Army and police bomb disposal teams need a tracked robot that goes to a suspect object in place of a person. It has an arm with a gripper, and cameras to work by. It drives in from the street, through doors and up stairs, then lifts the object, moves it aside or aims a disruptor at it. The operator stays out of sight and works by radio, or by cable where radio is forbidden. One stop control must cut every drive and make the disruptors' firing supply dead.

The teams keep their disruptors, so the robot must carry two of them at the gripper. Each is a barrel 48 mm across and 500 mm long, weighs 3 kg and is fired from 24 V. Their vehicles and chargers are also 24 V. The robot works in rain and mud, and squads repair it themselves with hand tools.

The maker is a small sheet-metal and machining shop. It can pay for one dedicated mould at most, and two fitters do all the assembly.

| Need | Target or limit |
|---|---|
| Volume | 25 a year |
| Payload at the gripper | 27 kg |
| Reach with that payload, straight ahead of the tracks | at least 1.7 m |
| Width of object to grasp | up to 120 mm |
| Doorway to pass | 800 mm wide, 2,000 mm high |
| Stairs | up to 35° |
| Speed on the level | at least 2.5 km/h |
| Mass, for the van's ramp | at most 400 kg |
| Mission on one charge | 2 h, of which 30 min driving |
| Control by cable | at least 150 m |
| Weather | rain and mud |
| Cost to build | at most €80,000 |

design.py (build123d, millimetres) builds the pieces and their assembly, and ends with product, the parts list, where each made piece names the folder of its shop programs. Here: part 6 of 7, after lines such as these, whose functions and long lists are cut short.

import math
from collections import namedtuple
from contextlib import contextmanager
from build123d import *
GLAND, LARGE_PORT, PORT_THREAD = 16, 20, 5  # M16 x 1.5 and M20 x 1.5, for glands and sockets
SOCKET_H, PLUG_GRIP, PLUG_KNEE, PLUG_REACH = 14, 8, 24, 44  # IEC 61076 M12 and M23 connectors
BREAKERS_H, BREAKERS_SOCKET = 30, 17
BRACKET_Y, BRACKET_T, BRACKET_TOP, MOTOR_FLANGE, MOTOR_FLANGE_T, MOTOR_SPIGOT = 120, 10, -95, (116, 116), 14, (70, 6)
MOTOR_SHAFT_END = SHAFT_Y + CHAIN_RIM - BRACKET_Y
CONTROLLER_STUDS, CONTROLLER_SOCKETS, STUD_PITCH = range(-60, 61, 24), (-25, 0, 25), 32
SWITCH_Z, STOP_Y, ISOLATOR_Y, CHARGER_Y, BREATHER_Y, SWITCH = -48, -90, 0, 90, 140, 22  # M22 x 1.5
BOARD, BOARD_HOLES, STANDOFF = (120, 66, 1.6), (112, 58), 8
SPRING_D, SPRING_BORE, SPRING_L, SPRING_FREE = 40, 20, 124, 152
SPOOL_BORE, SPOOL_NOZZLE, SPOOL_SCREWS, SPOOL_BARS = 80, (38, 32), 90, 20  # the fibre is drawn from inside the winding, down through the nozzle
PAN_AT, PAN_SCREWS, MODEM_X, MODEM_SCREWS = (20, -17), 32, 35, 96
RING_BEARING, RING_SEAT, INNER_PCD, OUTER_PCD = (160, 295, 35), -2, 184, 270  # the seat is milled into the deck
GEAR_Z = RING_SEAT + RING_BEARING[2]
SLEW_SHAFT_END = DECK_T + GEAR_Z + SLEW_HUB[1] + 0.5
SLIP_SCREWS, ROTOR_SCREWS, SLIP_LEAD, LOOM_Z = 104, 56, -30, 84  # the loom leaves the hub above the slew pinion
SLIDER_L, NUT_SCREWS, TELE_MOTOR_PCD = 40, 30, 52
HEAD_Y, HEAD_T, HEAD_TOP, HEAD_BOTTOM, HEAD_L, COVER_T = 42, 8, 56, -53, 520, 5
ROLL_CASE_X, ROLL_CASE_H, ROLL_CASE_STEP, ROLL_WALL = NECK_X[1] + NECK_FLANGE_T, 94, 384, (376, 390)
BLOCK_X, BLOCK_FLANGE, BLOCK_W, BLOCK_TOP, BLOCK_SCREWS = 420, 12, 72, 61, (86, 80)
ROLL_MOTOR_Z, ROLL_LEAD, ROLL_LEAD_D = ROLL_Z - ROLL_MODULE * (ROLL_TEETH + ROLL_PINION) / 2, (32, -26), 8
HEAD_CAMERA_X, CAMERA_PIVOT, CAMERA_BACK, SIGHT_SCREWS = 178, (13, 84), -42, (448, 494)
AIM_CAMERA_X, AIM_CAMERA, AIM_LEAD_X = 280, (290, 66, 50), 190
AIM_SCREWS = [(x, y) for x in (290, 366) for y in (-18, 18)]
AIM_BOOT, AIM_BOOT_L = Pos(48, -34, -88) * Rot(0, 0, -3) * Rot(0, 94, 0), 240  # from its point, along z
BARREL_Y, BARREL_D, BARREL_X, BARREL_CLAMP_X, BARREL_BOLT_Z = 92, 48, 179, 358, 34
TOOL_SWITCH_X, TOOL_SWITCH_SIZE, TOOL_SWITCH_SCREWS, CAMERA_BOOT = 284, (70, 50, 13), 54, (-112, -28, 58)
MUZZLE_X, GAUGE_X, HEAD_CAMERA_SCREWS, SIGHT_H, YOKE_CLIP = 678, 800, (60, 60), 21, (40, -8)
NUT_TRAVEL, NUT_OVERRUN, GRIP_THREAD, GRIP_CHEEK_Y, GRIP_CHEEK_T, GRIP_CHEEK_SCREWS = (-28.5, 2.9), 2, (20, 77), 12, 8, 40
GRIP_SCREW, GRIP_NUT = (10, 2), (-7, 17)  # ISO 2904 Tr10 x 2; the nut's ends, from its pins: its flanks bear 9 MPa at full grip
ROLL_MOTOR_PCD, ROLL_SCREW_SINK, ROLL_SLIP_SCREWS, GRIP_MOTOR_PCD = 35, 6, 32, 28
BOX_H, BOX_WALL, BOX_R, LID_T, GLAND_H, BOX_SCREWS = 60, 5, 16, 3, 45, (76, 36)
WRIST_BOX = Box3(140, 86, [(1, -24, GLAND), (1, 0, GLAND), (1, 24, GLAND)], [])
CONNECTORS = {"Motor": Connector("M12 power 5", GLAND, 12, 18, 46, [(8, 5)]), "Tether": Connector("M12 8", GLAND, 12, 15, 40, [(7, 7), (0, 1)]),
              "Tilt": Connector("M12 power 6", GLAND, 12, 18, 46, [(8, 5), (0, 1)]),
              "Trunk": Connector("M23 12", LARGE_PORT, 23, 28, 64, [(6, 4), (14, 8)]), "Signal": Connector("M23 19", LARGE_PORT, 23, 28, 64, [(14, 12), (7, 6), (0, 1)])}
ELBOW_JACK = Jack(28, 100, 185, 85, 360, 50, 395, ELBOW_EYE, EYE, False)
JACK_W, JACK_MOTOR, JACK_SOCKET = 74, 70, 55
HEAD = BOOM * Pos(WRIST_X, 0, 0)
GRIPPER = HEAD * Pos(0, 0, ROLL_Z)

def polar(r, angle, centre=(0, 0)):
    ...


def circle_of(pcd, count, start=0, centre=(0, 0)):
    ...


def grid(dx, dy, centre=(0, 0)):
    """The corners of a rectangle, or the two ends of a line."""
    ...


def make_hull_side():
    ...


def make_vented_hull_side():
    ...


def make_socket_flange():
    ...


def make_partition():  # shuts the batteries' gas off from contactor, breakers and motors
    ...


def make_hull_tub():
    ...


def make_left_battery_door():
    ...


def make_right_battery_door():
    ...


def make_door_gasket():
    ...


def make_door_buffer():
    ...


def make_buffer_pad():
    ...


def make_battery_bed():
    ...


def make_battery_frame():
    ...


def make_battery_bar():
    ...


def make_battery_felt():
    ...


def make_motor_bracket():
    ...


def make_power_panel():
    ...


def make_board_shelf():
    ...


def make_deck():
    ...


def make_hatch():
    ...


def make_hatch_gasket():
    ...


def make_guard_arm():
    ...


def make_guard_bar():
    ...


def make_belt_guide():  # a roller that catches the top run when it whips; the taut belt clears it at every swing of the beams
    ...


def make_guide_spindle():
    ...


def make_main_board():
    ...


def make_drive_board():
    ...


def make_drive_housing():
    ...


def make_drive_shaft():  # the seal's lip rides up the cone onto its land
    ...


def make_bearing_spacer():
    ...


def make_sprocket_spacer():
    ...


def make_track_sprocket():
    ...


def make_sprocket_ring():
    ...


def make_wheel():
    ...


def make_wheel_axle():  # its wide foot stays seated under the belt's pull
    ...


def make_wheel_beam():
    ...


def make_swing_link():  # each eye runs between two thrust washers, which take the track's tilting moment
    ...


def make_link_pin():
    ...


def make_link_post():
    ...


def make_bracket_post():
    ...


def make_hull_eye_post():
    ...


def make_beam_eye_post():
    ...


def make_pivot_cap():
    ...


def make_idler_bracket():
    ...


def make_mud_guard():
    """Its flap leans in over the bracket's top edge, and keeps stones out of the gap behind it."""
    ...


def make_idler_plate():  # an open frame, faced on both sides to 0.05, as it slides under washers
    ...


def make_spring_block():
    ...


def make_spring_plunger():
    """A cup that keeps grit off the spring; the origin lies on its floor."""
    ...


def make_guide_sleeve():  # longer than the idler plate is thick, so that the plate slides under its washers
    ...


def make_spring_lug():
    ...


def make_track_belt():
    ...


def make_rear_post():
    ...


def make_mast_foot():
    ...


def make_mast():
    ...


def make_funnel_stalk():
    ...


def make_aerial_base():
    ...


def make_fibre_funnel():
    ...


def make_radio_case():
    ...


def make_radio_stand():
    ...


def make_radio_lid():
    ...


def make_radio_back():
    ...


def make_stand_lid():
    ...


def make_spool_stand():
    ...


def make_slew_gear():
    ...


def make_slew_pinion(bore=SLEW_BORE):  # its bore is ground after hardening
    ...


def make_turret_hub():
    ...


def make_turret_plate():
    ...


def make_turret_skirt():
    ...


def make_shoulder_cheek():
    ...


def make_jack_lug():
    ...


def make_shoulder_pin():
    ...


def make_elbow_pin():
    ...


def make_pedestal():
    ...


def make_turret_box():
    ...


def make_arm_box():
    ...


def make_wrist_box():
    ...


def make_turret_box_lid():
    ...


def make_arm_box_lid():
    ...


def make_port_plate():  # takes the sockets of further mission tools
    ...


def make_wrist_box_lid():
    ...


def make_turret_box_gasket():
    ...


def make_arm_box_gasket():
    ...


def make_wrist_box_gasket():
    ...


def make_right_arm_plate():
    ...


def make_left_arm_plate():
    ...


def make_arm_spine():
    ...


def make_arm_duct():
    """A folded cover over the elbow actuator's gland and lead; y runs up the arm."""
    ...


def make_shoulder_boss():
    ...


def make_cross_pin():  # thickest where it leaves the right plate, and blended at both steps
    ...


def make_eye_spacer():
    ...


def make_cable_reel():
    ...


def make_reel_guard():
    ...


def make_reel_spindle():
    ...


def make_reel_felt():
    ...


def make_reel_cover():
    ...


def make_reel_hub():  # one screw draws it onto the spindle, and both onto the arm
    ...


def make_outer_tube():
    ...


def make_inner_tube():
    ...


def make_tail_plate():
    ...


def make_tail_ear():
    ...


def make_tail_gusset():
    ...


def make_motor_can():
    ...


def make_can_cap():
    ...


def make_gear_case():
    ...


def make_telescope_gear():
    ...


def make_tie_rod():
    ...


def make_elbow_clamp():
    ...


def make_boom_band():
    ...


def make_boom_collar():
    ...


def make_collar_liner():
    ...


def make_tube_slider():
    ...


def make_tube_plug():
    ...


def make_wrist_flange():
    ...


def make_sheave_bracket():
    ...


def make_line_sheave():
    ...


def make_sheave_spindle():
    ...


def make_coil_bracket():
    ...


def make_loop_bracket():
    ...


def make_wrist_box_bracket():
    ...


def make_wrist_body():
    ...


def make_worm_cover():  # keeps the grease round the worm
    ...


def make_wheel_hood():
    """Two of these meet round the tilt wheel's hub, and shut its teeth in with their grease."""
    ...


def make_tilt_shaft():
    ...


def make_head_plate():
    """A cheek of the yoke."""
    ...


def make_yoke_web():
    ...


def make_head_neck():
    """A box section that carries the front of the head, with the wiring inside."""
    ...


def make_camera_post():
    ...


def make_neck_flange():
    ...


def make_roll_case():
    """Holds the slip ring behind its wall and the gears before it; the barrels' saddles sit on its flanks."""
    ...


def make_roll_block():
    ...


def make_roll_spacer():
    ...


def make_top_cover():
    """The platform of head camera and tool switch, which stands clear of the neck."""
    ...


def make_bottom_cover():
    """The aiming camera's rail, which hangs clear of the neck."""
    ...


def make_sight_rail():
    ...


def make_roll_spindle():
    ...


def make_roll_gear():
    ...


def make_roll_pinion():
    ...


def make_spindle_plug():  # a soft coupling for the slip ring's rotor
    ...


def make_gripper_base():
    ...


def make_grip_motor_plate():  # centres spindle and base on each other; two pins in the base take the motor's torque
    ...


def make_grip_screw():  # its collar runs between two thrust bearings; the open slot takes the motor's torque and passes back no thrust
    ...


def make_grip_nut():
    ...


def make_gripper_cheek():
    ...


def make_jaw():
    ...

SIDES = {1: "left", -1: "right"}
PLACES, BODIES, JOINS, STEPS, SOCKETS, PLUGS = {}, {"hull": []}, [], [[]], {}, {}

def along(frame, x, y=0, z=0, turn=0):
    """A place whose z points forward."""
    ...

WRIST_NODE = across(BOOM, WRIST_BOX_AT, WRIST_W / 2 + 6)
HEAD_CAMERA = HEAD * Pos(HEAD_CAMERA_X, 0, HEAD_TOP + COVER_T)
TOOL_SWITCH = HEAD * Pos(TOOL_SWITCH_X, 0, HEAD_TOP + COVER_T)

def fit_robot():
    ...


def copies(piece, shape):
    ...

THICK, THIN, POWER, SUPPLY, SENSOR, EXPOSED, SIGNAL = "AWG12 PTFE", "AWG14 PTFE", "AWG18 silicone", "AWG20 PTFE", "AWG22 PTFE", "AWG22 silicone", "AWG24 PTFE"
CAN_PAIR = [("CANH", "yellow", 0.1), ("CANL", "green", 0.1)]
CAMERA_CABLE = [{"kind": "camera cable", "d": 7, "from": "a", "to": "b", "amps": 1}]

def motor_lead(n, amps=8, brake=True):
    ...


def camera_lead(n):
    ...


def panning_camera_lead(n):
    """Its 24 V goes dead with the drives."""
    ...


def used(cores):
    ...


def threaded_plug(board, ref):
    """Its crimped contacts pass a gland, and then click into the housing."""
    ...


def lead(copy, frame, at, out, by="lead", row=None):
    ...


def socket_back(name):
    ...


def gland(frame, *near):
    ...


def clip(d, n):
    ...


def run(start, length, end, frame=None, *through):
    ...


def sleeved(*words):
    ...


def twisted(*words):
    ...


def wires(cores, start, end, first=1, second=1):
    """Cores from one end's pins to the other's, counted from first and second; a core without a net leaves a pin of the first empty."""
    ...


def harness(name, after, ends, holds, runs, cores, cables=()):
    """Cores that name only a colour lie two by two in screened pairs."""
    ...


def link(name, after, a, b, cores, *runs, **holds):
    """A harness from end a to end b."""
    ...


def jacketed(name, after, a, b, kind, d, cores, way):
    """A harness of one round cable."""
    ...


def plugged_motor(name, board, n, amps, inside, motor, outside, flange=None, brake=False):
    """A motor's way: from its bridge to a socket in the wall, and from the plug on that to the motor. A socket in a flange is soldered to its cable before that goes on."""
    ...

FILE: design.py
def head_wiring():
    after, x = PLUGS["head"]["drawn"], WRIST_BOX.length / 2
    roll, grip = motor_lead(1, 3), [(net if net != "+3V3" else None, kind.replace(POWER, SUPPLY), 2.4 if net in ("BRAKE", "GND") else amps) for net, kind, amps in motor_lead(2, 3)]
    grip_a, tool_plus, grip_b, grip_position, tool_minus = used(grip)  # the grip motor has no brake, so its plug's brake pins feed the tool switch and the head camera
    yield from plugged_motor("tilt motor", 4, 3, 7, run("a", 45, "b"), lead("Tilt motor-1", PLACES["Tilt motor"][0], (-60, -4, 38), (0, 1, 0)), sleeved("a", 125, "b"), brake=True)
    yield harness("Wrist loom", after, {"roll": threaded_plug(4, "J3"), "grip": threaded_plug(4, "J4"), "one": threaded_plug(4, "J6"), "two": threaded_plug(4, "J7"), "head": PLUGS["head"]},
                  {"box": gland(WRIST_NODE, x, 0, GLAND_H)},
                  [run("roll", 135, "box"), run("grip", 100, "box"), run("one", 85, "box"), run("two", 65, "box"), sleeved("box", 410, "head", HEAD, (-110, 140, 70), (-20, 140, -10))],
                  [*wires(roll, "roll", "head"), *wires(grip, "grip", "head", 1, 7), *wires(camera_lead(1), "one", "head", 1, 12), *wires(camera_lead(2)[2:4], "two", "head", 3, 18)])
    # Each unit's own lead is drawn through the neck as the unit goes on, out of the port, and soldered to the socket last
    yield jacketed("Roll motor lead", "@neck", socket_back("head"), lead("Roll motor-1", HEAD, (HEAD_L, 21, ROLL_MOTOR_Z), (0, 1, 0)), "6x0.34 PUR cable", 5.2, roll,
                   run("a", 445, "b", HEAD, (200, 5, -10), (325, 10, -10), (ROLL_WALL[0] - 8, *ROLL_LEAD), (BLOCK_X + 25, *ROLL_LEAD), (HEAD_L - 15, 48, ROLL_MOTOR_Z)))
    for name, step, end, way, cores in (
        ("Roll slip ring", "@neck", lead("Roll slip ring-1", PLACES["Roll slip ring"][0], (0, -6, -30), (0, 0, -1)), sleeved("a", 240, "b", HEAD, (250, -10, 0)),
         [([grip_a], 7, 1), ([grip_b], 9, 2), (roll[3:4], 4, 3), ([grip_position], 10, 4), (roll[5:], 6, 5)]),
        ("Aiming camera", "@aiming camera", lead("Aiming camera-1", HEAD, (AIM_LEAD_X, 0, HEAD_BOTTOM - COVER_T), (0, 0, 1)), run("a", 145, "b", HEAD, (215, 10, 5), (AIM_LEAD_X, 0, -16)),
         [(camera_lead(1)[:2], 12, 1), (camera_lead(2)[2:4], 18, 3)]),
        ("Head camera", "@head camera", lead("Head camera base-1", HEAD_CAMERA, (0, 0, 0), (0, 0, -1)), run("a", 140, "b", HEAD, (205, -10, 0), (HEAD_CAMERA_X, 0, 18)), [(panning_camera_lead(1)[:1], 8, 1), (panning_camera_lead(1)[1:], 13, 2)]),
        ("Tool switch", "@head camera", lead("Tool switch-1", TOOL_SWITCH, (0, 0, 0), (0, 0, -1)), run("a", 240, "b", HEAD, (TOOL_SWITCH_X, 0, 12)),
         [([tool_plus], 8, 1), ([tool_minus], 11, 2), (CAN_PAIR, 16, 3)]),
    ):
        yield harness(f"{name} lead", step, {"a": socket_back("head"), "b": end}, {}, [way], [wire for some, first, second in cores for wire in wires(some, "a", "b", first, second)])
    # Its slack lies in three turns, so that the gripper draws right out of the spindle
    rotor = along(GRIPPER, ROLL_WALL[0] + 24)
    yield link("Grip motor", "Roll slip ring rotor-1", lead("Roll slip ring rotor-1", rotor, (0, 0, 0), (0, 0, 1)), lead("Grip motor-1", PLACES["Grip motor"][0], (0, 0, -100), (0, 0, -1), "solder"),
               [(net, f"{SIGNAL} {kind.split()[-1]}", amps) for net, kind, amps in used(motor_lead(2, 3, False))],
               sleeved("a", 220, "b", rotor, *[(*polar(11, 60 * k), 8 + 0.6 * k) for k in range(18)]))
    # The right barrel's lead keeps its spare length in a ring, clipped to the yoke
    spare = [(84 + x, -63 - k / 2, YOKE_CLIP[1] + z) for k, (x, z) in enumerate(circle_of(64, 16, 225))]
    ways = {1: [twisted("a", 250, "b", HEAD, (250, 76, 56), (168, BARREL_Y, 50), (146, BARREL_Y, 32))],
            -1: [twisted("a", 290, "yoke", HEAD, (250, -56, 52), (170, -56, 34), (84, -66, 30)),
                 {**twisted("yoke", 378, "b", HEAD, *spare, (62, -72, -36), (80, -75, -46), (105, -80, -42), (135, -88, -20), (150, -BARREL_Y, 10)), "dressed": True}]}
    for n, (s, name) in enumerate(SIDES.items(), 1):
        yield harness(f"{name.title()} tool", after, {"a": lead("Tool switch-1", TOOL_SWITCH, (0, s * TOOL_SWITCH_SIZE[1] / 2, 7), (0, s, 0), "spring", (1, 0, 0)),
                                                      "b": lead(f"Tool barrel-{n}", HEAD, (BARREL_X, s * BARREL_Y, 9), (-1, 0, 0.3))},
                      {"yoke": clip(5, 3)} if s < 0 else {}, ways[s],
                      wires([(f"TOOL{n}A", "AWG18 silicone white", 1), (f"TOOL{n}B", "AWG18 silicone yellow", 1)], "a", "b"))
    yield harness("Aiming camera", after, {"a": lead("Aiming camera-1", HEAD * AIM_BOOT, (0, 0, AIM_BOOT_L), (0, 0, 1)), "b": lead("Aiming camera-1", PLACES["Aiming camera"][0], (0, -20, HEAD_BOTTOM - COVER_T - AIM_CAMERA[2]), (0.6, 0, -1))},
                  {}, [run("a", 440, "b", HEAD, (370, -55, -120), (440, -55, -160), (415, -45, -200), (330, -30, -175))], [], CAMERA_CABLE)
    yield harness("Head camera", after, {"a": lead("Head camera tower-1", HEAD_CAMERA, (-46, -28, 110), (-1, 0, 0.1)), "b": lead("Head camera tower-1", HEAD_CAMERA, CAMERA_BOOT, (-1, 0, 0))},
                  {}, [run("a", 245, "b", HEAD_CAMERA, (-130, -35, 125), (-170, -40, 92), (-145, -32, 62))], [], CAMERA_CABLE)


# ---------------------------------------------------------------- bill of materials
ALU, SHEET, STRONG, PROFILE = "aluminium 6061-T6", "aluminium 5052-H32", "aluminium 7075-T6", "aluminium 6063-T6"
STEEL, SHAFT, STAINLESS, BRONZE, ACETAL = "structural steel S355", "alloy steel 42CrMo4", "stainless steel 303", "phosphor bronze", "acetal (POM)"
BRASS, OLIVE, BLACK, GREY, GREEN, PALE = "#55573f paint", "#30361f paint", "#1d1d1f paint", "#4a4c4e paint", "#55705a paint", "#b9bab8 paint"
BRIGHT, ZINC, OILED, RUBBER, BLACK_PLASTIC, WHITE = "aluminium", "zinc steel", "blackened steel", "black rubber", "black plastic", "#dcdde2 plastic"
TRACTION = "right-angle gear motor 24 V, 1200 W, 58 A, 25:1, 112 rpm, 90 N m, with spring brake and encoder"
TRACK_ACTUATOR = "electric linear actuator 24 V, 3500 N, 27 mm/s, stroke 203, self-locking, with potentiometer and end switches"
SHOULDER_ACTUATOR = "electric linear actuator 24 V, 22000 N, 9 mm/s, 14 A at 25% duty, stroke 290, with load brake, potentiometer and end switches"
ELBOW_ACTUATOR = "electric linear actuator 24 V, 22000 N, 9 mm/s, 14 A at 25% duty, stroke 185, with spherical bearings in both eyes, load brake, potentiometer and end switches"
SLEW_MOTOR = "worm gear motor 24 V, 150 W, 200:1, 15 rpm, 55 N m, with ten-turn potentiometer"
SLEWING_RING = "bolted crossed roller bearing 160 x 295 x 35, static 173 kN"
TURRET_SLIP_RING, ROLL_SLIP_RING = "pancake slip ring, 6 ways of 25 A and 6 screened signal ways of 5 A", "capsule slip ring 22 mm, 5/16 inch rotor, 6 ways, 5 A"
TELESCOPE_MOTOR = "planetary gear motor 24 V, 150 W, 21:1, 150 rpm, 8 N m, with multi-turn absolute encoder, analogue output"
LEAD_SCREW = "lead screw Tr20 x 4 with machined ends and flanged bronze nut"
TILT_MOTOR = "right-angle gear motor 24 V, 84 W, 200:1 by a crossed helical stage and a size 20 strain wave gear, 20 rpm, 24 N m, with brake and multi-turn absolute encoder, analogue output"
ROLL_MOTOR = "planetary gear motor 42 mm, 24 V, 60 W, 20 rpm, 15 N m, with brake and analogue angle sensor"
GRIP_MOTOR = "planetary gear motor 36 mm, 24 V, 55 W, 75 rpm, 5 N m, with multi-turn absolute encoder, analogue output"
HEAD_CAMERA_UNIT, OVERVIEW_UNIT = "camera with lamp on pan and tilt servo motors, 24 V, 8 W", "zoom camera with lamp on a pan and tilt servo head, 24 V, 10 W"
TETHER = "fibre-optic tether cassette, 200 m, coreless, paying out from its centre through a nozzle, with a 12 V, 3 W CAN and video media converter in its cap"
PITCH = {3: 0.5, 4: 0.7, 5: 0.8, 6: 1, 8: 1.25, 10: 1.5, 12: 1.75, 16: 2}


def thread(male, d, start, end, pitch=None):
    return {"male": male, "d": d, "pitch": pitch or PITCH[d], "from": list(start), "to": list(end)}


def tapped(d, centres, mouth, end):
    return [thread(False, d, (*c, mouth), (*c, end)) for c in centres]


def studs(centres, foot, height):
    return [thread(True, 6, (*c, foot), (*c, foot + height)) for c in centres]


def port(d):
    return [thread(True, d, (0, 0, 0), (0, 0, -PORT_THREAD), 1.5)]


def made(folder, material, finish, **more):
    return {"folder": folder, "material": material, "finish": finish, **more}


def bought(name, material, finish, grams, **more):
    return {"bought": name, "material": material, "finish": finish, "grams": grams, **more}


def bought_socket(name, kind, grams):
    c = CONNECTORS[kind]
    return bought(f"{name}, IP67, with solder cups", "brass", BRASS, grams, threads=[*port(c.thread), thread(True, c.nose, (0, 0, SOCKET_H - PLUG_GRIP - 1), (0, 0, SOCKET_H), 1)])


def bought_plug(name, kind, grams):
    return bought(f"{name}, IP67", "brass and PA6", BRASS, grams, threads=[thread(False, CONNECTORS[kind].nose, (0, 0, -PLUG_GRIP), (0, 0, 0), 1)])


PIECES = {
    "Hull tub": made("hull_tub", SHEET, OLIVE),
    "Hull side": made("hull_side", SHEET, OLIVE),
    "Vented hull side": made("vented_hull_side", SHEET, OLIVE),
    "Socket flange": made("socket_flange", SHEET, OLIVE),
    "Partition": made("partition", SHEET, OLIVE),
    "Power panel": made("power_panel", SHEET, OLIVE),
    "Battery bed": made("battery_bed", SHEET, OLIVE),
    "Battery frame": made("battery_frame", SHEET, OLIVE),
    "Motor bracket": made("motor_bracket", SHEET, OLIVE),
    "Deck": made("deck", ALU, OLIVE),
    "Hatch": made("hatch", SHEET, OLIVE),
    "Hatch gasket": made("hatch_gasket", "foam", RUBBER),
    "Door gasket": made("door_gasket", "foam", RUBBER),
    "Door buffer": made("door_buffer", ALU, BRIGHT),
    "Buffer pad": made("buffer_pad", "foam", RUBBER),
    "Battery felt": made("battery_felt", "felt", "#55565a fabric"),
    "Left battery door": made("left_battery_door", SHEET, OLIVE),
    "Right battery door": made("right_battery_door", SHEET, OLIVE),
    "Battery bar": made("battery_bar", ALU, BRIGHT),
    "Board shelf": made("board_shelf", SHEET, BRIGHT),
    "Main board": made("main_board", "FR4", "green plastic"),
    "Drive board": made("drive_board", "FR4", "green plastic"),
    "Guard arm": made("guard_arm", ALU, BLACK),
    "Guard bar": made("guard_bar", ALU, BLACK),
    "Belt guide": made("belt_guide", ACETAL, BLACK_PLASTIC),
    "Guide spindle": made("guide_spindle", STAINLESS, "stainless steel"),
    "Drive housing": made("drive_housing", ALU, GREY),
    "Drive shaft": made("drive_shaft", SHAFT, OILED),
    "Bearing spacer": made("bearing_spacer", STEEL, OILED),
    "Sprocket spacer": made("sprocket_spacer", STEEL, OILED),
    "Track sprocket": made("track_sprocket", STRONG, BLACK),
    "Sprocket ring": made("sprocket_ring", ALU, BLACK),
    "Wheel": made("wheel", ALU, BLACK),
    "Wheel axle": made("wheel_axle", SHAFT, ZINC),
    "Wheel beam": made("wheel_beam", ALU, BLACK),
    "Swing link": made("swing_link", ALU, BLACK),
    "Link pin": made("link_pin", SHAFT, ZINC),
    "Link post": made("link_post", SHAFT, ZINC),
    "Bracket post": made("bracket_post", SHAFT, ZINC),
    "Hull eye post": made("hull_eye_post", SHAFT, ZINC),
    "Beam eye post": made("beam_eye_post", SHAFT, ZINC),
    "Pivot cap": made("pivot_cap", ALU, BLACK),
    "Idler bracket": made("idler_bracket", STEEL, OILED),
    "Mud guard": made("mud_guard", SHEET, OLIVE),
    "Idler plate": made("idler_plate", STEEL, OILED),
    "Spring block": made("spring_block", ALU, BLACK),
    "Spring plunger": made("spring_plunger", STAINLESS, "stainless steel"),
    "Spring lug": made("spring_lug", STAINLESS, "stainless steel"),
    "Guide sleeve": made("guide_sleeve", SHAFT, ZINC),
    "Track belt": made("track_belt", "rubber NR", "#2e2f2b rubber"),
    "Rear post": made("rear_post", ALU, BLACK),
    "Mast foot": made("mast_foot", ALU, BLACK),
    "Mast": made("mast", STRONG, GREEN),
    "Funnel stalk": made("funnel_stalk", "aluminium 6061-T4", BLACK),
    "Aerial base": made("aerial_base", ALU, GREEN),
    "Fibre funnel": made("fibre_funnel", ALU, BLACK),
    "Radio case": made("radio_case", PROFILE, BLACK),
    "Radio stand": made("radio_stand", PROFILE, BLACK),
    "Radio lid": made("radio_lid", SHEET, BLACK),
    "Radio back": made("radio_back", SHEET, BLACK),
    "Stand lid": made("stand_lid", SHEET, BLACK),
    "Spool stand": made("spool_stand", SHEET, BLACK),
    "Slew gear": made("slew_gear", SHAFT, OILED),
    "Slew pinion": made("slew_pinion", SHAFT, OILED),
    "Turret hub": made("turret_hub", ALU, BRIGHT),
    "Turret plate": made("turret_plate", ALU, BLACK),
    "Turret skirt": made("turret_skirt", SHEET, BLACK),
    "Shoulder cheek": made("shoulder_cheek", STRONG, BLACK),
    "Jack lug": made("jack_lug", STRONG, BLACK),
    "Shoulder pin": made("shoulder_pin", SHAFT, ZINC),
    "Pedestal": made("pedestal", ALU, BLACK),
    "Turret box": made("turret_box", ALU, BLACK),
    "Turret box gasket": made("turret_box_gasket", "foam", RUBBER),
    "Turret box lid": made("turret_box_lid", SHEET, BLACK),
    "Arm spine": made("arm_spine", ALU, BLACK),
    "Left arm plate": made("left_arm_plate", ALU, BLACK),
    "Right arm plate": made("right_arm_plate", ALU, BLACK),
    "Shoulder boss": made("shoulder_boss", ALU, BLACK),
    "Arm duct": made("arm_duct", SHEET, BLACK),
    "Arm box": made("arm_box", ALU, BLACK),
    "Arm box gasket": made("arm_box_gasket", "foam", RUBBER),
    "Arm box lid": made("arm_box_lid", SHEET, BLACK),
    "Port plate": made("port_plate", SHEET, OLIVE),
    "Cable reel": made("cable_reel", ACETAL, BLACK_PLASTIC),
    "Reel spindle": made("reel_spindle", SHAFT, ZINC),
    "Reel felt": made("reel_felt", "felt", "#55565a fabric"),
    "Reel cover": made("reel_cover", SHEET, BLACK),
    "Reel guard": made("reel_guard", ALU, BLACK),
    "Reel hub": made("reel_hub", ALU, GREY),
    "Cross pin": made("cross_pin", SHAFT, ZINC),
    "Eye spacer": made("eye_spacer", ACETAL, BLACK_PLASTIC),
    "Elbow pin": made("elbow_pin", SHAFT, ZINC),
    "Outer tube": made("outer_tube", STEEL, BLACK),
    "Inner tube": made("inner_tube", STEEL, OILED),
    "Tail plate": made("tail_plate", STEEL, BLACK),
    "Tail ear": made("tail_ear", STEEL, BLACK),
    "Tail gusset": made("tail_gusset", STEEL, BLACK),
    "Motor can": made("motor_can", STEEL, BLACK),
    "Can cap": made("can_cap", ALU, BLACK),
    "Gear case": made("gear_case", ALU, BLACK),
    "Telescope gear": made("telescope_gear", "steel C45", OILED),
    "Tie rod": made("tie_rod", "steel C45", BLACK),
    "Elbow clamp": made("elbow_clamp", STRONG, BLACK),
    "Boom band": made("boom_band", ALU, BLACK),
    "Boom collar": made("boom_collar", STRONG, BLACK),
    "Collar liner": made("collar_liner", ACETAL, BLACK_PLASTIC),
    "Tube slider": made("tube_slider", ACETAL, BLACK_PLASTIC),

    "Tube plug": made("tube_plug", STEEL, OILED),
    "Wrist flange": made("wrist_flange", STEEL, OILED),
    "Sheave bracket": made("sheave_bracket", ALU, BLACK),
    "Line sheave": made("line_sheave", ACETAL, BLACK_PLASTIC),
    "Sheave spindle": made("sheave_spindle", STAINLESS, "stainless steel"),
    "Wrist box bracket": made("wrist_box_bracket", ALU, BLACK),
    "Coil bracket": made("coil_bracket", ALU, BLACK),
    "Loop bracket": made("loop_bracket", STEEL, BLACK),
    "Wrist box": made("wrist_box", ALU, BLACK),
    "Wrist box gasket": made("wrist_box_gasket", "foam", RUBBER),
    "Wrist box lid": made("wrist_box_lid", SHEET, BLACK),
    "Wrist body": made("wrist_body", STRONG, BLACK),
    "Worm cover": made("worm_cover", SHEET, BLACK),
    "Wheel hood": made("wheel_hood", "PA12", "#6b4f36 plastic"),
    "Tilt shaft": made("tilt_shaft", SHAFT, ZINC),
    "Head plate": made("head_plate", STRONG, BLACK),
    "Yoke web": made("yoke_web", ALU, BLACK),
    "Head neck": made("head_neck", ALU, BLACK),
    "Camera post": made("camera_post", ALU, BLACK),
    "Neck flange": made("neck_flange", ALU, BLACK),
    "Roll case": made("roll_case", ALU, BLACK),
    "Roll block": made("roll_block", ALU, BLACK),
    "Roll spacer": made("roll_spacer", ALU, BRIGHT),
    "Top cover": made("top_cover", ALU, BLACK),
    "Bottom cover": made("bottom_cover", ALU, BLACK),
    "Sight rail": made("sight_rail", ALU, BLACK),
    "Roll spindle": made("roll_spindle", STRONG, BLACK),
    "Roll gear": made("roll_gear", SHAFT, OILED),
    "Roll pinion": made("roll_pinion", SHAFT, OILED),
    "Spindle plug": made("spindle_plug", "rubber NBR", RUBBER),
    "Gripper base": made("gripper_base", STRONG, BLACK),
    "Grip motor plate": made("grip_motor_plate", STRONG, BRIGHT),
    "Grip screw": made("grip_screw", SHAFT, OILED, threads=[thread(True, GRIP_SCREW[0], *[(0, 0, z) for z in GRIP_THREAD], GRIP_SCREW[1])]),
    "Grip nut": made("grip_nut", BRONZE, "bronze", threads=[thread(False, GRIP_SCREW[0], *[(x, 0, 0) for x in GRIP_NUT], GRIP_SCREW[1])]),
    "Gripper cheek": made("gripper_cheek", STRONG, BLACK),
    "Jaw": made("jaw", STRONG, BLACK),
    "Jaw pad": made("jaw_pad", "rubber NBR", RUBBER),
    "Crook pad": made("crook_pad", "rubber NBR", RUBBER),
    "Jaw rowel": made("jaw_rowel", STEEL, OILED),
    "Jaw link": made("jaw_link", "stainless steel 304", "stainless steel"),
    "Jaw spacer": made("jaw_spacer", ACETAL, BLACK_PLASTIC),
    "Barrel saddle": made("barrel_saddle", ALU, BLACK),
    "Barrel cap": made("barrel_cap", ALU, BLACK),
    "Gauge collar": made("gauge_collar", ALU, "#8b8d90 paint"),
    "Gauge blade": made("gauge_blade", "acrylic", WHITE),
    "Gauge paddle": made("gauge_paddle", "acrylic", WHITE),
    "Traction motor": bought(TRACTION, "steel and aluminium", BLACK, 13500, threads=tapped(10, grid(*MOTOR_FLANGE), 0, -MOTOR_FLANGE_T)),
    "Traction motor shaft": bought(TRACTION, "steel", "steel", 300, threads=tapped(8, [(0, 0)], MOTOR_SHAFT_END - 0.5, MOTOR_SHAFT_END - 22)),
    "Shaft sprocket": bought("triplex sprocket 08B-3, 14 hardened teeth, 50 long, bore 25 with keyway", "steel", "steel", 440),
    "Motor sprocket": bought("triplex sprocket 08B-3, 14 hardened teeth, 50 long, bore 25 with keyway", "steel", "steel", 440),
    "Drive chain": bought("1/2 inch triplex roller chain, 44.5 kN, with oil-filled sintered bushes, a loop of 40 links with connecting link", "steel", "steel", 1040),
    "Shaft seal": bought("radial shaft seal 35 x 52 x 7", "rubber NBR", RUBBER, 14),
    "Battery": bought("slide-in sealed lead-acid battery pack 12 V, 80 Ah, with pull handle, 250 A fuse and touch-proof drawer socket", "lead and ABS", "dark grey plastic", 25000),
    "Battery dock": bought("blind-mate drawer connector, 2 poles, 200 A, floating contacts, sealed flange, M6 studs", "PA6", BLACK_PLASTIC, 150, threads=studs(grid(0, STUD_PITCH), 16, 10)),
    "Traction controller": bought("dual DC motor controller 24 V, 2 x 120 A, limited to 2 x 95 A, CAN, with encoder inputs and brake outputs", "aluminium", BRIGHT, 900, threads=studs([(0, y) for y in CONTROLLER_STUDS], 34, 10)),
    "Contactor": bought("DC contactor 200 A, coil 24 V", "PA6", BLACK_PLASTIC, 430, threads=studs(grid(0, STUD_PITCH), 58, 10)),
    "Main fuse": bought("self-resetting breaker and fuse block 32 V with a 125 A and a 10 A way", "PA6", BLACK_PLASTIC, 150, threads=studs(grid(0, STUD_PITCH), 26, 10)),
    "Drive breakers": bought("distribution block 32 V with self-resetting circuit breakers of 25, 15, 25 and 15 A", "PA6", BLACK_PLASTIC, 140, threads=studs(grid(0, STUD_PITCH), BREAKERS_H, 10)),
    "Stop button": bought("emergency stop button 22 mm, sealed, twist release, 1 NC", "PA6", "red plastic", 60, threads=[thread(True, SWITCH, (0, 0, 0), (0, 0, -8), 1.5)]),
    "Isolator": bought("rotary master switch 24 V, 16 A, sealed, M22", "PA6", BLACK_PLASTIC, 90, threads=[thread(True, SWITCH, (0, 0, 0), (0, 0, -8), 1.5)]),
    "Charging socket": bought("charging socket, 2 poles, 16 A, M22, with cap", "brass", OLIVE, 60, threads=[thread(True, SWITCH, (0, 0, 0), (0, 0, -8), 1.5)]),
    "Handle plate": bought("spring-loaded chest handle 130", "stainless steel", OLIVE, 160),
    "Handle bail": bought("spring-loaded chest handle 130", "stainless steel", "chrome", 150),
    "Track actuator": bought(TRACK_ACTUATOR, "steel and aluminium", BLACK, 5600),
    "Track actuator rod": bought(TRACK_ACTUATOR, "stainless steel", "chrome", 1400),
    "Shoulder actuator": bought(SHOULDER_ACTUATOR, "steel and aluminium", BLACK, 6200),
    "Shoulder actuator rod": bought(SHOULDER_ACTUATOR, "stainless steel", "chrome", 1800),
    "Elbow actuator": bought(ELBOW_ACTUATOR, "steel and aluminium", BLACK, 5000, threads=[thread(False, GLAND, *[(ELBOW_JACK.gear_from + x, 0, JACK_SOCKET) for x in (0, 8)], 1.5)]),
    "Elbow actuator rod": bought(ELBOW_ACTUATOR, "stainless steel", "chrome", 1200),
    "Slew motor": bought(SLEW_MOTOR, "steel and aluminium", BLACK, 3600),
    "Slew motor shaft": bought(SLEW_MOTOR, "steel", "steel", 200, threads=tapped(6, [(0, 0)], SLEW_SHAFT_END, SLEW_SHAFT_END - 18)),
    "Slewing outer ring": bought(SLEWING_RING, "bearing steel", "ground steel", 6546),
    "Slewing inner ring": bought(SLEWING_RING, "bearing steel", "ground steel", 4854, threads=tapped(10, circle_of(INNER_PCD, 12, 15), 35, 0)),
    "Turret slip ring": bought(TURRET_SLIP_RING, "aluminium", BRIGHT, 300),
    "Turret slip ring rotor": bought(TURRET_SLIP_RING, "PBT and brass", BLACK_PLASTIC, 200, threads=tapped(4, grid(ROTOR_SCREWS, 0), GEAR_Z, GEAR_Z - 10)),
    "Telescope motor": bought(TELESCOPE_MOTOR, "steel", BLACK, 2400, threads=tapped(5, circle_of(TELE_MOTOR_PCD, 4, 45), 0, 12)),
    "Telescope motor shaft": bought(TELESCOPE_MOTOR, "steel", "steel", 90),
    "Lead screw": bought(LEAD_SCREW, "steel", "steel", 1650),
    "Lead screw nut": bought(LEAD_SCREW, "bronze", "bronze", 230),
    "Clamp lever": bought("adjustable clamping lever M8 x 40, 100 long", "zinc", BLACK, 130, threads=[thread(True, 8, (0, 0, 0), (0, 0, -40))]),
    "Eye bolt": bought("eye bolt M6, 75 kg, stainless A2", "stainless steel", "stainless steel", 45, threads=[thread(True, 6, (0, 0, 0), (0, 0, -13))]),
    "Can band": bought("worm-drive band clip DIN 3017, 80 to 100 mm, 12 wide", "stainless steel", "stainless steel", 30),
    "Tilt gearhead": bought(TILT_MOTOR, "aluminium", BRIGHT, 1100),
    "Tilt motor": bought(TILT_MOTOR, "steel", "#8a8760 paint", 1200),
    "Tilt motor shaft": bought(TILT_MOTOR, "steel", "steel", 155),
    "Tilt worm": bought("stock worm, module 3, one start, right hand, case-hardened to 60 HRC, flanks ground, bore 15", "case-hardened steel 16MnCr5", "ground steel", 170),
    "Tilt wheel": bought("stock worm wheel, throated, module 3, 34 teeth, one start, right hand, CuSn12Ni, bore 25", "bronze", "bronze", 1850),
    "Roll motor": bought(ROLL_MOTOR, "steel", BLACK, 850, threads=tapped(4, circle_of(ROLL_MOTOR_PCD, 4, 45), 0, -8)),
    "Roll motor shaft": bought(ROLL_MOTOR, "steel", "steel", 40),
    "Grip motor": bought(GRIP_MOTOR, "steel", "steel", 480, threads=tapped(3, grid(0, GRIP_MOTOR_PCD), 0, -8)),
    "Grip motor shaft": bought(GRIP_MOTOR, "steel", "steel", 11),
    "Roll slip ring": bought(ROLL_SLIP_RING, "PBT", BLACK_PLASTIC, 22),
    "Roll slip ring rotor": bought(ROLL_SLIP_RING, "PBT", BLACK_PLASTIC, 6),
    "Tool barrel": bought("mission tool barrel 48 x 500 (outer shape only)", "stainless steel", "#6f7173 steel", 2950),
    "Tool switch": bought("sealed two-channel mission tool switch, 24 V, CAN, with enabling key and spring terminals", "aluminium", BLACK, 110, threads=tapped(4, grid(TOOL_SWITCH_SCREWS, 0), 0, 9)),
    "Aiming camera": bought("aiming camera 12 V, 2 W, sealed case with coupling and boot", "aluminium", BLACK, 1000,
                            threads=tapped(5, [(x - AIM_CAMERA_X, y) for x, y in AIM_SCREWS], HEAD_BOTTOM - COVER_T, HEAD_BOTTOM - COVER_T - 10)),
    "Driving camera": bought("driving camera 12 V, 2 W, sealed case with foot", "aluminium", "#23262e paint", 600, threads=tapped(6, circle_of(30, 2, -45, (45, 0)), 0, 14)),
    "Rear camera": bought("rear camera 12 V, 2 W, sealed case", "aluminium", BLACK, 350, threads=[thread(False, 6, (30, 0, z), (30, 12, z)) for z in (-20, 20)]),
    "Head camera base": bought(HEAD_CAMERA_UNIT, "aluminium", BLACK, 350, threads=tapped(4, grid(*HEAD_CAMERA_SCREWS), 0, 10)),
    "Head camera tower": bought(HEAD_CAMERA_UNIT, "aluminium", BLACK, 700),
    "Head lamp": bought(HEAD_CAMERA_UNIT, "glass", "chrome", 20),
    "Head camera gaiter": bought(HEAD_CAMERA_UNIT, "PVC", "#85888c plastic", 40),
    "Head camera": bought(HEAD_CAMERA_UNIT, "aluminium", BLACK, 600),
    "Overview base": bought(OVERVIEW_UNIT, "aluminium", PALE, 250, threads=tapped(4, grid(PAN_SCREWS, PAN_SCREWS), 0, 10)),
    "Overview body": bought(OVERVIEW_UNIT, "aluminium", PALE, 900),
    "Overview cradle": bought(OVERVIEW_UNIT, "aluminium", PALE, 300),
    "Overview camera": bought(OVERVIEW_UNIT, "aluminium", BLACK, 900),
    "Radio modem": bought("radio modem 12 V, 3 W, CAN", "aluminium", BRIGHT, 220),
    "Video transmitter": bought("video transmitter 12 V, 8 W, with 3-way video switch", "aluminium", BLACK, 450),
    "Video aerial": bought("omnidirectional video aerial in radome, M10 stud", "ASA", PALE, 180, threads=[thread(True, 10, (0, 0, 0), (0, 0, -12))]),
    "Whip aerial": bought("UHF whip aerial, M10 stud", "steel and rubber", BLACK, 70, threads=[thread(True, 10, (0, 0, 0), (0, 0, -12))]),
    "Spool bobbin": bought(TETHER, "ABS", BLACK_PLASTIC, 450, threads=tapped(6, grid(0, SPOOL_SCREWS), 0, 8)),
    "Spool fibre": bought(TETHER, "sheathed fibre", "#d2501e plastic", 1300),
    "Reel line": bought("braided hauling line 3 mm, 35 m", "polyester cord", "#4a4038 fabric", 220),
    "Loop coil": bought("heat-set retractile PUR cord 8 mm, 36 turns on 72 mm, with straight tails", "TPU", RUBBER, 460),
    "Small gland": bought("brass cable gland M16 x 1.5, short thread, reducing seal for 3 to 6 mm", "brass", BRASS, 28, threads=port(GLAND)),
    "Camera gland": bought("brass cable gland M16 x 1.5, short thread, reducing seal for 2 to 5 mm", "brass", BRASS, 28, threads=port(GLAND)),
    "Gland": bought("brass cable gland M16 x 1.5, short thread, for 5 to 10 mm", "brass", BRASS, 28, threads=port(GLAND)),
    "Motor socket": bought_socket("panel socket M12 power, L-coded, 5 poles, 16 A, M16", "Motor", 22),
    "Motor plug": bought_plug("cable plug M12 power, L-coded, 5 poles, 16 A", "Motor", 30),
    "Motor elbow plug": bought_plug("angled cable plug M12 power, L-coded, 5 poles, 16 A", "Motor", 36),
    "Tilt socket": bought_socket("panel socket M12 power, M-coded, 6 poles, 8 A, M16", "Tilt", 22),
    "Tilt plug": bought_plug("cable plug M12 power, M-coded, 6 poles, 8 A", "Tilt", 30),
    "Tether socket": bought_socket("panel socket M12, A-coded, 8 poles, M16", "Tether", 20),
    "Tether plug": bought_plug("cable plug M12, A-coded, 8 poles", "Tether", 20),
    "Trunk socket": bought_socket("panel socket M23 hybrid, 4 poles of 28 A and 8 signal poles, M20", "Trunk", 45),
    "Trunk plug": bought_plug("cable plug M23 hybrid, 4 poles of 28 A and 8 signal poles", "Trunk", 110),
    "Signal socket": bought_socket("panel socket M23, 19 poles, 8 A, M20", "Signal", 45),
    "Signal elbow plug": bought_plug("angled cable plug M23, 19 poles, 8 A", "Signal", 120),
    "Cable clip 5": bought("nylon cable clamp, P form, for 5 mm, M4", "PA6", BLACK_PLASTIC, 1),
    "Cable clip 7": bought("nylon cable clamp, P form, for 7 mm, M4", "PA6", BLACK_PLASTIC, 1),
    "Cable clip 6": bought("nylon cable clamp, P form, for 6 mm, M4", "PA6", BLACK_PLASTIC, 1),
    "Cable clip 8": bought("rubber-lined stainless cable clamp, P form, for 8 mm, M4", "stainless steel", RUBBER, 5),
    "Blanking plug": bought("brass blanking plug M20 x 1.5", "brass", BRASS, 20, threads=port(LARGE_PORT)),
    "Standoff": bought("hexagon standoff M3 x 8, male and female", "brass", "brass", 2, threads=[thread(True, 3, (0, 0, 0), (0, 0, -4)), *tapped(3, [(0, 0)], STANDOFF, 2)]),
    "Bush 25x21": bought("flanged plain bush 25 x 28 x 21.5, bronze and PTFE", "bronze", "bronze", 26),
    "Bush 25x16": bought("flanged plain bush 25 x 28 x 16.5, bronze and PTFE", "bronze", "bronze", 21),
    "Bush 30x26": bought("flanged plain bush 30 x 34 x 26, bronze and PTFE", "bronze", "bronze", 48),
    "Bush 30x15": bought("wrapped plain bush 30 x 34 x 15, bronze and PTFE", "bronze", "bronze", 23),
    "Bush 15x10": bought("wrapped plain bush 15 x 17 x 10, bronze and PTFE", "bronze", "bronze", 4),
    "Thrust washer": bought("thrust washer 30 x 54 x 1.5, bronze and PTFE", "bronze", "bronze", 18),
    "Bearing 61809 inner": bought("thin-section ball bearing 61809-2RS, 45 x 58 x 7", "bearing steel", "ground steel", 16),
    "Bearing 61809 outer": bought("thin-section ball bearing 61809-2RS, 45 x 58 x 7", "bearing steel", "ground steel", 24),
    "Bearing 7002 inner": bought("angular contact ball bearing 7002, 15 x 32 x 9", "bearing steel", "ground steel", 11),
    "Bearing 7002 outer": bought("angular contact ball bearing 7002, 15 x 32 x 9", "bearing steel", "ground steel", 19),
    "Bearing 4205 inner": bought("double-row deep groove ball bearing 4205-2RS, 25 x 52 x 18", "bearing steel", "ground steel", 55),
    "Bearing 4205 outer": bought("double-row deep groove ball bearing 4205-2RS, 25 x 52 x 18", "bearing steel", "ground steel", 110),
    "Thrust bearing 15 cage": bought("needle thrust bearing AXK 1528 with AS and WS washers", "bearing steel", "ground steel", 7),
    "Thrust bearing 15 washer": bought("needle thrust bearing AXK 1528 with AS and WS washers", "bearing steel", "ground steel", 9),
    "Thrust bearing 12 cage": bought("needle thrust bearing AXK 1226 with two AS washers", "bearing steel", "ground steel", 6),
    "Thrust bearing 12 washer": bought("needle thrust bearing AXK 1226 with two AS washers", "bearing steel", "ground steel", 3),
    "Thrust bearing 10 cage": bought("needle thrust bearing AXK 1024 with two AS washers", "bearing steel", "ground steel", 4),
    "Thrust bearing 10 washer": bought("needle thrust bearing AXK 1024 with two AS washers", "bearing steel", "ground steel", 2),
    "Key 8x7x45": bought("parallel key DIN 6885 A 8 x 7 x 45", "steel", "steel", 19),
    "Key 8x7x36": bought("parallel key DIN 6885 A 8 x 7 x 36", "steel", "steel", 15),
    "Key 6x6x28": bought("parallel key DIN 6885 A 6 x 6 x 28", "steel", "steel", 8),
    "Shoulder clevis pin": bought("grooved clevis pin 16 x 75, hardened and tempered", SHAFT, ZINC, 130),
    "Elbow clevis pin": bought("grooved clevis pin 16 x 55, hardened and tempered", SHAFT, ZINC, 100),
    "Clevis shim": bought("shim ring DIN 988 16 x 22, 0.5 to 2 thick to suit", "spring steel", OILED, 2),
    "Tension spring": bought(f"die spring ISO 10243, heavy load, rectangular wire, {SPRING_D} across, free length {SPRING_FREE}, 105 N/mm", "spring steel", OILED, 540),
    "Circlip 45": bought("external circlip DIN 471 45 x 1.75", "spring steel", OILED, 8, flexible=True),
    "Spring pin 3x12": bought("spring pin ISO 8752 3 x 12", "spring steel", OILED, 0.5),
    "Spring pin 4x20": bought("spring pin ISO 8752 4 x 20", "spring steel", OILED, 1),
    "Spring pin 5x10": bought("spring pin ISO 8752 5 x 10", "spring steel", OILED, 1),
    "Spring pin 5x30": bought("spring pin ISO 8752 5 x 30", "spring steel", OILED, 3),
    "Spring pin 6x20": bought("spring pin ISO 8752 6 x 20", "spring steel", OILED, 3),
    "Spring pin 6x44": bought("spring pin ISO 8752 6 x 44", "spring steel", OILED, 6),
    "Spring pin 8x14": bought("spring pin ISO 8752 8 x 14", "spring steel", OILED, 3),
    "Spring pin 8x30": bought("spring pin ISO 8752 8 x 30", "spring steel", OILED, 7),
    "Dowel 6x24": bought("hardened dowel pin 6 m6 x 24, steel, ISO 8734", "hardened steel", "ground steel", 5),
    "Dowel 6x40": bought("hardened dowel pin 6 m6 x 40, steel, ISO 8734", "hardened steel", "ground steel", 9),
    "Dowel 8x40": bought("hardened dowel pin 8 m6 x 40, steel, ISO 8734", "hardened steel", "ground steel", 16),
    "Spacer M4": bought("round spacer 4.3 x 7 x 2", "stainless steel", "stainless steel", 0.4),
    "Spacer M4x4": bought("round spacer 4.3 x 6 x 4", "stainless steel", "stainless steel", 0.4),
    "Spacer M5": bought("round spacer 5.3 x 8 x 2", "stainless steel", "stainless steel", 0.4),
    "Cable sleeve 14": bought("push-in rubber sleeve grommet for a 14 mm hole, cut to 39", "rubber CR", RUBBER, 3),
    "Cable sleeve 8": bought("push-in rubber sleeve grommet for an 8 mm hole, 12 long", "rubber CR", RUBBER, 1),
    "Cable sleeve 18": bought("push-in rubber sleeve grommet for an 18 mm hole, 95 long", "rubber CR", RUBBER, 13),
    "Panel nut": bought("thin panel nut M22x1.5, hexagon 27, 3 thick, brass", "brass", "brass", 6, threads=[thread(False, SWITCH, (0, 0, 0), (0, 0, 3), 1.5)]),
    "Breather": bought("membrane vent and drain plug M16 x 1.5", "PA6", BLACK_PLASTIC, 4, threads=port(GLAND)),
    "Bay vent": bought("louvred vent with flame-arresting gauze, 12 cm2 free", "PA6", "#30361f plastic", 20),
    "Belt carcass": bought("endless woven polyester band 76 x 2, rubber-dipped, 400 N/mm", "polyester fabric", "#2e2f2b fabric", 450),
    "Idler washer": bought("heavy washer M10 x 25 x 2.5", "steel", ZINC, 8),
    "Clamp washer": bought("clamp washer M10 x 40 x 5", "steel", ZINC, 46),
    "Large washer M6": bought("mudguard washer M6 x 24", "stainless steel", "stainless steel", 5),
    "Large washer M8": bought("mudguard washer M8 x 30", "stainless steel", "stainless steel", 10),
    "Hub washer": bought("thick washer DIN 7349 M10", "steel", ZINC, 13),
    "Shaft washer": bought("shaft end washer M8 x 40 x 3", "stainless steel", "stainless steel", 28),
    "Bearing 6004 inner": {"bought": "BEARING 6004"},
    "Bearing 6004 outer": {"bought": "BEARING 6004"},
    "Bearing 6205 inner": {"bought": "BEARING 6205"},
    "Bearing 6205 outer": {"bought": "BEARING 6205"},
    "Nut M16": {"bought": "ISO4032 M16"},
    "Lock nut M5": {"bought": "ISO7040 M5"},
    "Washer M5": {"bought": "ISO7089 M5"},
    "Washer M10": {"bought": "ISO7089 M10"},
    "Clinch stud M5x15": {"bought": "STUD M5x15"},
    "Nut M6": {"bought": "ISO4032 M6"},
    "E-clip": {"bought": "DIN6799 12"},
    "Stud M12x36": {"bought": "ROD M12x36"},
    "Washer bolt M8x55": bought("hexagon head screw M8 x 55 with captive large washer, ISO 10644", "steel", ZINC, 32, threads=[thread(True, 8, (0, 0, -25), (0, 0, -53))]),
    "Bolt M10x25": {"bought": "ISO4017 M10x25", "finish": "stainless steel"},
    "Bolt M10x80": {"bought": "ISO4017 M10x80", "finish": "stainless steel"},
    "Bolt M10x90": {"bought": "ISO4017 M10x90", "finish": "stainless steel"},
    "Button screw M4x8": {"bought": "ISO7380 M4x8", "finish": "stainless steel"},
    "Button screw M4x10": {"bought": "ISO7380 M4x10", "finish": "stainless steel"},
    "Button screw M4x12": {"bought": "ISO7380 M4x12", "finish": "stainless steel"},
    "Button screw M4x16": {"bought": "ISO7380 M4x16", "finish": "stainless steel"},
    "Button screw M5x10": {"bought": "ISO7380 M5x10", "finish": "stainless steel"},
    "Button screw M5x12": {"bought": "ISO7380 M5x12", "finish": "stainless steel"},
    "Button screw M5x14": {"bought": "ISO7380 M5x14", "finish": "stainless steel"},
    "Screw M3x6": {"bought": "ISO4762 M3x6", "finish": "stainless steel"},
    "Screw M3x10": {"bought": "ISO4762 M3x10", "finish": "stainless steel"},
    "Screw M3x12": {"bought": "ISO4762 M3x12", "finish": "stainless steel"},
    "Screw M4x16": {"bought": "ISO4762 M4x16", "finish": "stainless steel"},
    "Screw M4x25": {"bought": "ISO4762 M4x25", "finish": "stainless steel"},
    "Screw M4x30": {"bought": "ISO4762 M4x30", "finish": "stainless steel"},
    "Screw M4x50": {"bought": "ISO4762 M4x50", "finish": "stainless steel"},
    "Screw M5x10": {"bought": "ISO4762 M5x10", "finish": "stainless steel"},
    "Screw M5x14": {"bought": "ISO4762 M5x14", "finish": "stainless steel"},
    "Screw M5x30": {"bought": "ISO4762 M5x30", "finish": "stainless steel"},
    "Screw M5x45": {"bought": "ISO4762 M5x45", "finish": "stainless steel"},
    "Screw M5x60": {"bought": "ISO4762 M5x60", "finish": "stainless steel"},
    "Screw M6x10": {"bought": "ISO4762 M6x10", "finish": "stainless steel"},
    "Screw M6x14": {"bought": "ISO4762 M6x14", "finish": "stainless steel"},
    "Screw M6x16": {"bought": "ISO4762 M6x16", "finish": "stainless steel"},
    "Screw M6x20": {"bought": "ISO4762 M6x20", "finish": "stainless steel"},
    "Screw M6x25": {"bought": "ISO4762 M6x25", "finish": "stainless steel"},
    "Screw M6x35": {"bought": "ISO4762 M6x35", "finish": "stainless steel"},
    "Screw M6x45": {"bought": "ISO4762 M6x45", "finish": "stainless steel"},
    "Screw M8x16": {"bought": "ISO4762 M8x16", "finish": "stainless steel"},
    "Screw M8x20": {"bought": "ISO4762 M8x20", "finish": "stainless steel"},
    "Screw M8x25": {"bought": "ISO4762 M8x25", "finish": "stainless steel"},
    "Screw M8x30": {"bought": "ISO4762 M8x30", "finish": "stainless steel"},
    "Screw M8x60": {"bought": "ISO4762 M8x60", "finish": "stainless steel"},
    "Screw M10x25": {"bought": "ISO4762 M10x25", "finish": "stainless steel"},
    "Screw M10x30": {"bought": "ISO4762 M10x30", "finish": "stainless steel"},
    "Screw M10x35": {"bought": "ISO4762 M10x35", "finish": "stainless steel"},
    "Screw M10x130": {"bought": "ISO4762 M10x130", "finish": "stainless steel"},
    "Screw M10x100": {"bought": "ISO4762 M10x100", "finish": "stainless steel"},
    "Screw M12x35": {"bought": "ISO4762 M12x35", "finish": "stainless steel"},
    "Screw M12x40": {"bought": "ISO4762 M12x40", "finish": "stainless steel"},
    "Screw M12x50": {"bought": "ISO4762 M12x50", "finish": "stainless steel"},
    "Set screw M5x5": {"bought": "ISO4026 M5x5", "finish": "stainless steel"},
}

if __name__ == "__main__":
    fit_robot()
    assembly = Compound(children=[
        *copies("Hull tub", make_hull_tub()),  # Hull tub
        *copies("Hull side", make_hull_side()),  # Hull side
        *copies("Vented hull side", make_vented_hull_side()),  # Vented hull side
        *copies("Socket flange", make_socket_flange()),  # Socket flange
        *copies("Partition", make_partition()),  # Partition
        *copies("Power panel", make_power_panel()),  # Power panel
        *copies("Battery bed", make_battery_bed()),  # Battery bed
        *copies("Battery frame", make_battery_frame()),  # Battery frame
        *copies("Motor bracket", make_motor_bracket()),  # Motor bracket
        *copies("Deck", make_deck()),  # Deck
        *copies("Hatch", make_hatch()),  # Hatch
        *copies("Hatch gasket", make_hatch_gasket()),  # Hatch gasket
        *copies("Door gasket", make_door_gasket()),  # Door gasket
        *copies("Door buffer", make_door_buffer()),  # Door buffer
        *copies("Buffer pad", make_buffer_pad()),  # Buffer pad
        *copies("Battery felt", make_battery_felt()),  # Battery felt
        *copies("Left battery door", make_left_battery_door()),  # Left battery door
        *copies("Right battery door", make_right_battery_door()),  # Right battery door
        *copies("Battery bar", make_battery_bar()),  # Battery bar
        *copies("Board shelf", make_board_shelf()),  # Board shelf
        *copies("Main board", make_main_board()),  # Main board
        *copies("Drive board", make_drive_board()),  # Drive board
        *copies("Guard arm", make_guard_arm()),  # Guard arm
        *copies("Guard bar", make_guard_bar()),  # Guard bar
        *copies("Belt guide", make_belt_guide()),  # Belt guide
        *copies("Guide spindle", make_guide_spindle()),  # Guide spindle
        *copies("Drive housing", make_drive_housing()),  # Drive housing
        *copies("Drive shaft", make_drive_shaft()),  # Drive shaft
        *copies("Bearing spacer", make_bearing_spacer()),  # Bearing spacer
        *copies("Sprocket spacer", make_sprocket_spacer()),  # Sprocket spacer
        *copies("Track sprocket", make_track_sprocket()),  # Track sprocket
        *copies("Sprocket ring", make_sprocket_ring()),  # Sprocket ring
        *copies("Wheel", make_wheel()),  # Wheel
        *copies("Wheel axle", make_wheel_axle()),  # Wheel axle
        *copies("Wheel beam", make_wheel_beam()),  # Wheel beam
        *copies("Swing link", make_swing_link()),  # Swing link
        *copies("Link pin", make_link_pin()),  # Link pin
        *copies("Link post", make_link_post()),  # Link post
        *copies("Bracket post", make_bracket_post()),  # Bracket post
        *copies("Hull eye post", make_hull_eye_post()),  # Hull eye post
        *copies("Beam eye post", make_beam_eye_post()),  # Beam eye post
        *copies("Pivot cap", make_pivot_cap()),  # Pivot cap
        *copies("Idler bracket", make_idler_bracket()),  # Idler bracket
        *copies("Mud guard", make_mud_guard()),  # Mud guard
        *copies("Idler plate", make_idler_plate()),  # Idler plate
        *copies("Spring block", make_spring_block()),  # Spring block
        *copies("Spring plunger", make_spring_plunger()),  # Spring plunger
        *copies("Spring lug", make_spring_lug()),  # Spring lug
        *copies("Guide sleeve", make_guide_sleeve()),  # Guide sleeve
        *copies("Track belt", make_track_belt()),  # Track belt
        *copies("Rear post", make_rear_post()),  # Rear post
        *copies("Mast foot", make_mast_foot()),  # Mast foot
        *copies("Mast", make_mast()),  # Mast
        *copies("Funnel stalk", make_funnel_stalk()),  # Funnel stalk
        *copies("Aerial base", make_aerial_base()),  # Aerial base
        *copies("Fibre funnel", make_fibre_funnel()),  # Fibre funnel
        *copies("Radio case", make_radio_case()),  # Radio case
        *copies("Radio stand", make_radio_stand()),  # Radio stand
        *copies("Radio lid", make_radio_lid()),  # Radio lid
        *copies("Radio back", make_radio_back()),  # Radio back
        *copies("Stand lid", make_stand_lid()),  # Stand lid
        *copies("Spool stand", make_spool_stand()),  # Spool stand
        *copies("Slew gear", make_slew_gear()),  # Slew gear
        *copies("Slew pinion", make_slew_pinion()),  # Slew pinion
        *copies("Turret hub", make_turret_hub()),  # Turret hub
        *copies("Turret plate", make_turret_plate()),  # Turret plate
        *copies("Turret skirt", make_turret_skirt()),  # Turret skirt
        *copies("Shoulder cheek", make_shoulder_cheek()),  # Shoulder cheek
        *copies("Jack lug", make_jack_lug()),  # Jack lug
        *copies("Shoulder pin", make_shoulder_pin()),  # Shoulder pin
        *copies("Pedestal", make_pedestal()),  # Pedestal
        *copies("Turret box", make_turret_box()),  # Turret box
        *copies("Turret box gasket", make_turret_box_gasket()),  # Turret box gasket
        *copies("Turret box lid", make_turret_box_lid()),  # Turret box lid
        *copies("Arm spine", make_arm_spine()),  # Arm spine
        *copies("Left arm plate", make_left_arm_plate()),  # Left arm plate
        *copies("Right arm plate", make_right_arm_plate()),  # Right arm plate
        *copies("Shoulder boss", make_shoulder_boss()),  # Shoulder boss
        *copies("Arm duct", make_arm_duct()),  # Arm duct
        *copies("Arm box", make_arm_box()),  # Arm box
        *copies("Arm box gasket", make_arm_box_gasket()),  # Arm box gasket
        *copies("Arm box lid", make_arm_box_lid()),  # Arm box lid
        *copies("Port plate", make_port_plate()),  # Port plate
        *copies("Cable reel", make_cable_reel()),  # Cable reel
        *copies("Reel spindle", make_reel_spindle()),  # Reel spindle
        *copies("Reel felt", make_reel_felt()),  # Reel felt
        *copies("Reel cover", make_reel_cover()),  # Reel cover
        *copies("Reel guard", make_reel_guard()),  # Reel guard
        *copies("Reel hub", make_reel_hub()),  # Reel hub
        *copies("Cross pin", make_cross_pin()),  # Cross pin
        *copies("Eye spacer", make_eye_spacer()),  # Eye spacer
        *copies("Elbow pin", make_elbow_pin()),  # Elbow pin
        *copies("Outer tube", make_outer_tube()),  # Outer tube
        *copies("Inner tube", make_inner_tube()),  # Inner tube
        *copies("Tail plate", make_tail_plate()),  # Tail plate
        *copies("Tail ear", make_tail_ear()),  # Tail ear
        *copies("Tail gusset", make_tail_gusset()),  # Tail gusset
        *copies("Motor can", make_motor_can()),  # Motor can
        *copies("Can cap", make_can_cap()),  # Can cap
        *copies("Gear case", make_gear_case()),  # Gear case
        *copies("Telescope gear", make_telescope_gear()),  # Telescope gear
        *copies("Tie rod", make_tie_rod()),  # Tie rod
        *copies("Elbow clamp", make_elbow_clamp()),  # Elbow clamp
        *copies("Boom band", make_boom_band()),  # Boom band
        *copies("Boom collar", make_boom_collar()),  # Boom collar
        *copies("Collar liner", make_collar_liner()),  # Collar liner
        *copies("Tube slider", make_tube_slider()),  # Tube slider
        *copies("Tube plug", make_tube_plug()),  # Tube plug
        *copies("Wrist flange", make_wrist_flange()),  # Wrist flange
        *copies("Sheave bracket", make_sheave_bracket()),  # Sheave bracket
        *copies("Line sheave", make_line_sheave()),  # Line sheave
        *copies("Sheave spindle", make_sheave_spindle()),  # Sheave spindle
        *copies("Wrist box bracket", make_wrist_box_bracket()),  # Wrist box bracket
        *copies("Coil bracket", make_coil_bracket()),  # Coil bracket
        *copies("Loop bracket", make_loop_bracket()),  # Loop bracket
        *copies("Wrist box", make_wrist_box()),  # Wrist box
        *copies("Wrist box gasket", make_wrist_box_gasket()),  # Wrist box gasket
        *copies("Wrist box lid", make_wrist_box_lid()),  # Wrist box lid
        *copies("Wrist body", make_wrist_body()),  # Wrist body
        *copies("Worm cover", make_worm_cover()),  # Worm cover
        *copies("Wheel hood", make_wheel_hood()),  # Wheel hood
        *copies("Tilt shaft", make_tilt_shaft()),  # Tilt shaft
        *copies("Head plate", make_head_plate()),  # Head plate
        *copies("Yoke web", make_yoke_web()),  # Yoke web
        *copies("Head neck", make_head_neck()),  # Head neck
        *copies("Camera post", make_camera_post()),  # Camera post
        *copies("Neck flange", make_neck_flange()),  # Neck flange
        *copies("Roll case", make_roll_case()),  # Roll case
        *copies("Roll block", make_roll_block()),  # Roll block
        *copies("Roll spacer", make_roll_spacer()),  # Roll spacer
        *copies("Top cover", make_top_cover()),  # Top cover
        *copies("Bottom cover", make_bottom_cover()),  # Bottom cover
        *copies("Sight rail", make_sight_rail()),  # Sight rail
        *copies("Roll spindle", make_roll_spindle()),  # Roll spindle
        *copies("Roll gear", make_roll_gear()),  # Roll gear
        *copies("Roll pinion", make_roll_pinion()),  # Roll pinion
        *copies("Spindle plug", make_spindle_plug()),  # Spindle plug
        *copies("Gripper base", make_gripper_base()),  # Gripper base
        *copies("Grip motor plate", make_grip_motor_plate()),  # Grip motor plate
        *copies("Grip screw", make_grip_screw()),  # Grip screw
        *copies("Grip nut", make_grip_nut()),  # Grip nut
        *copies("Gripper cheek", make_gripper_cheek()),  # Gripper cheek
        *copies("Jaw", make_jaw()),  # Jaw
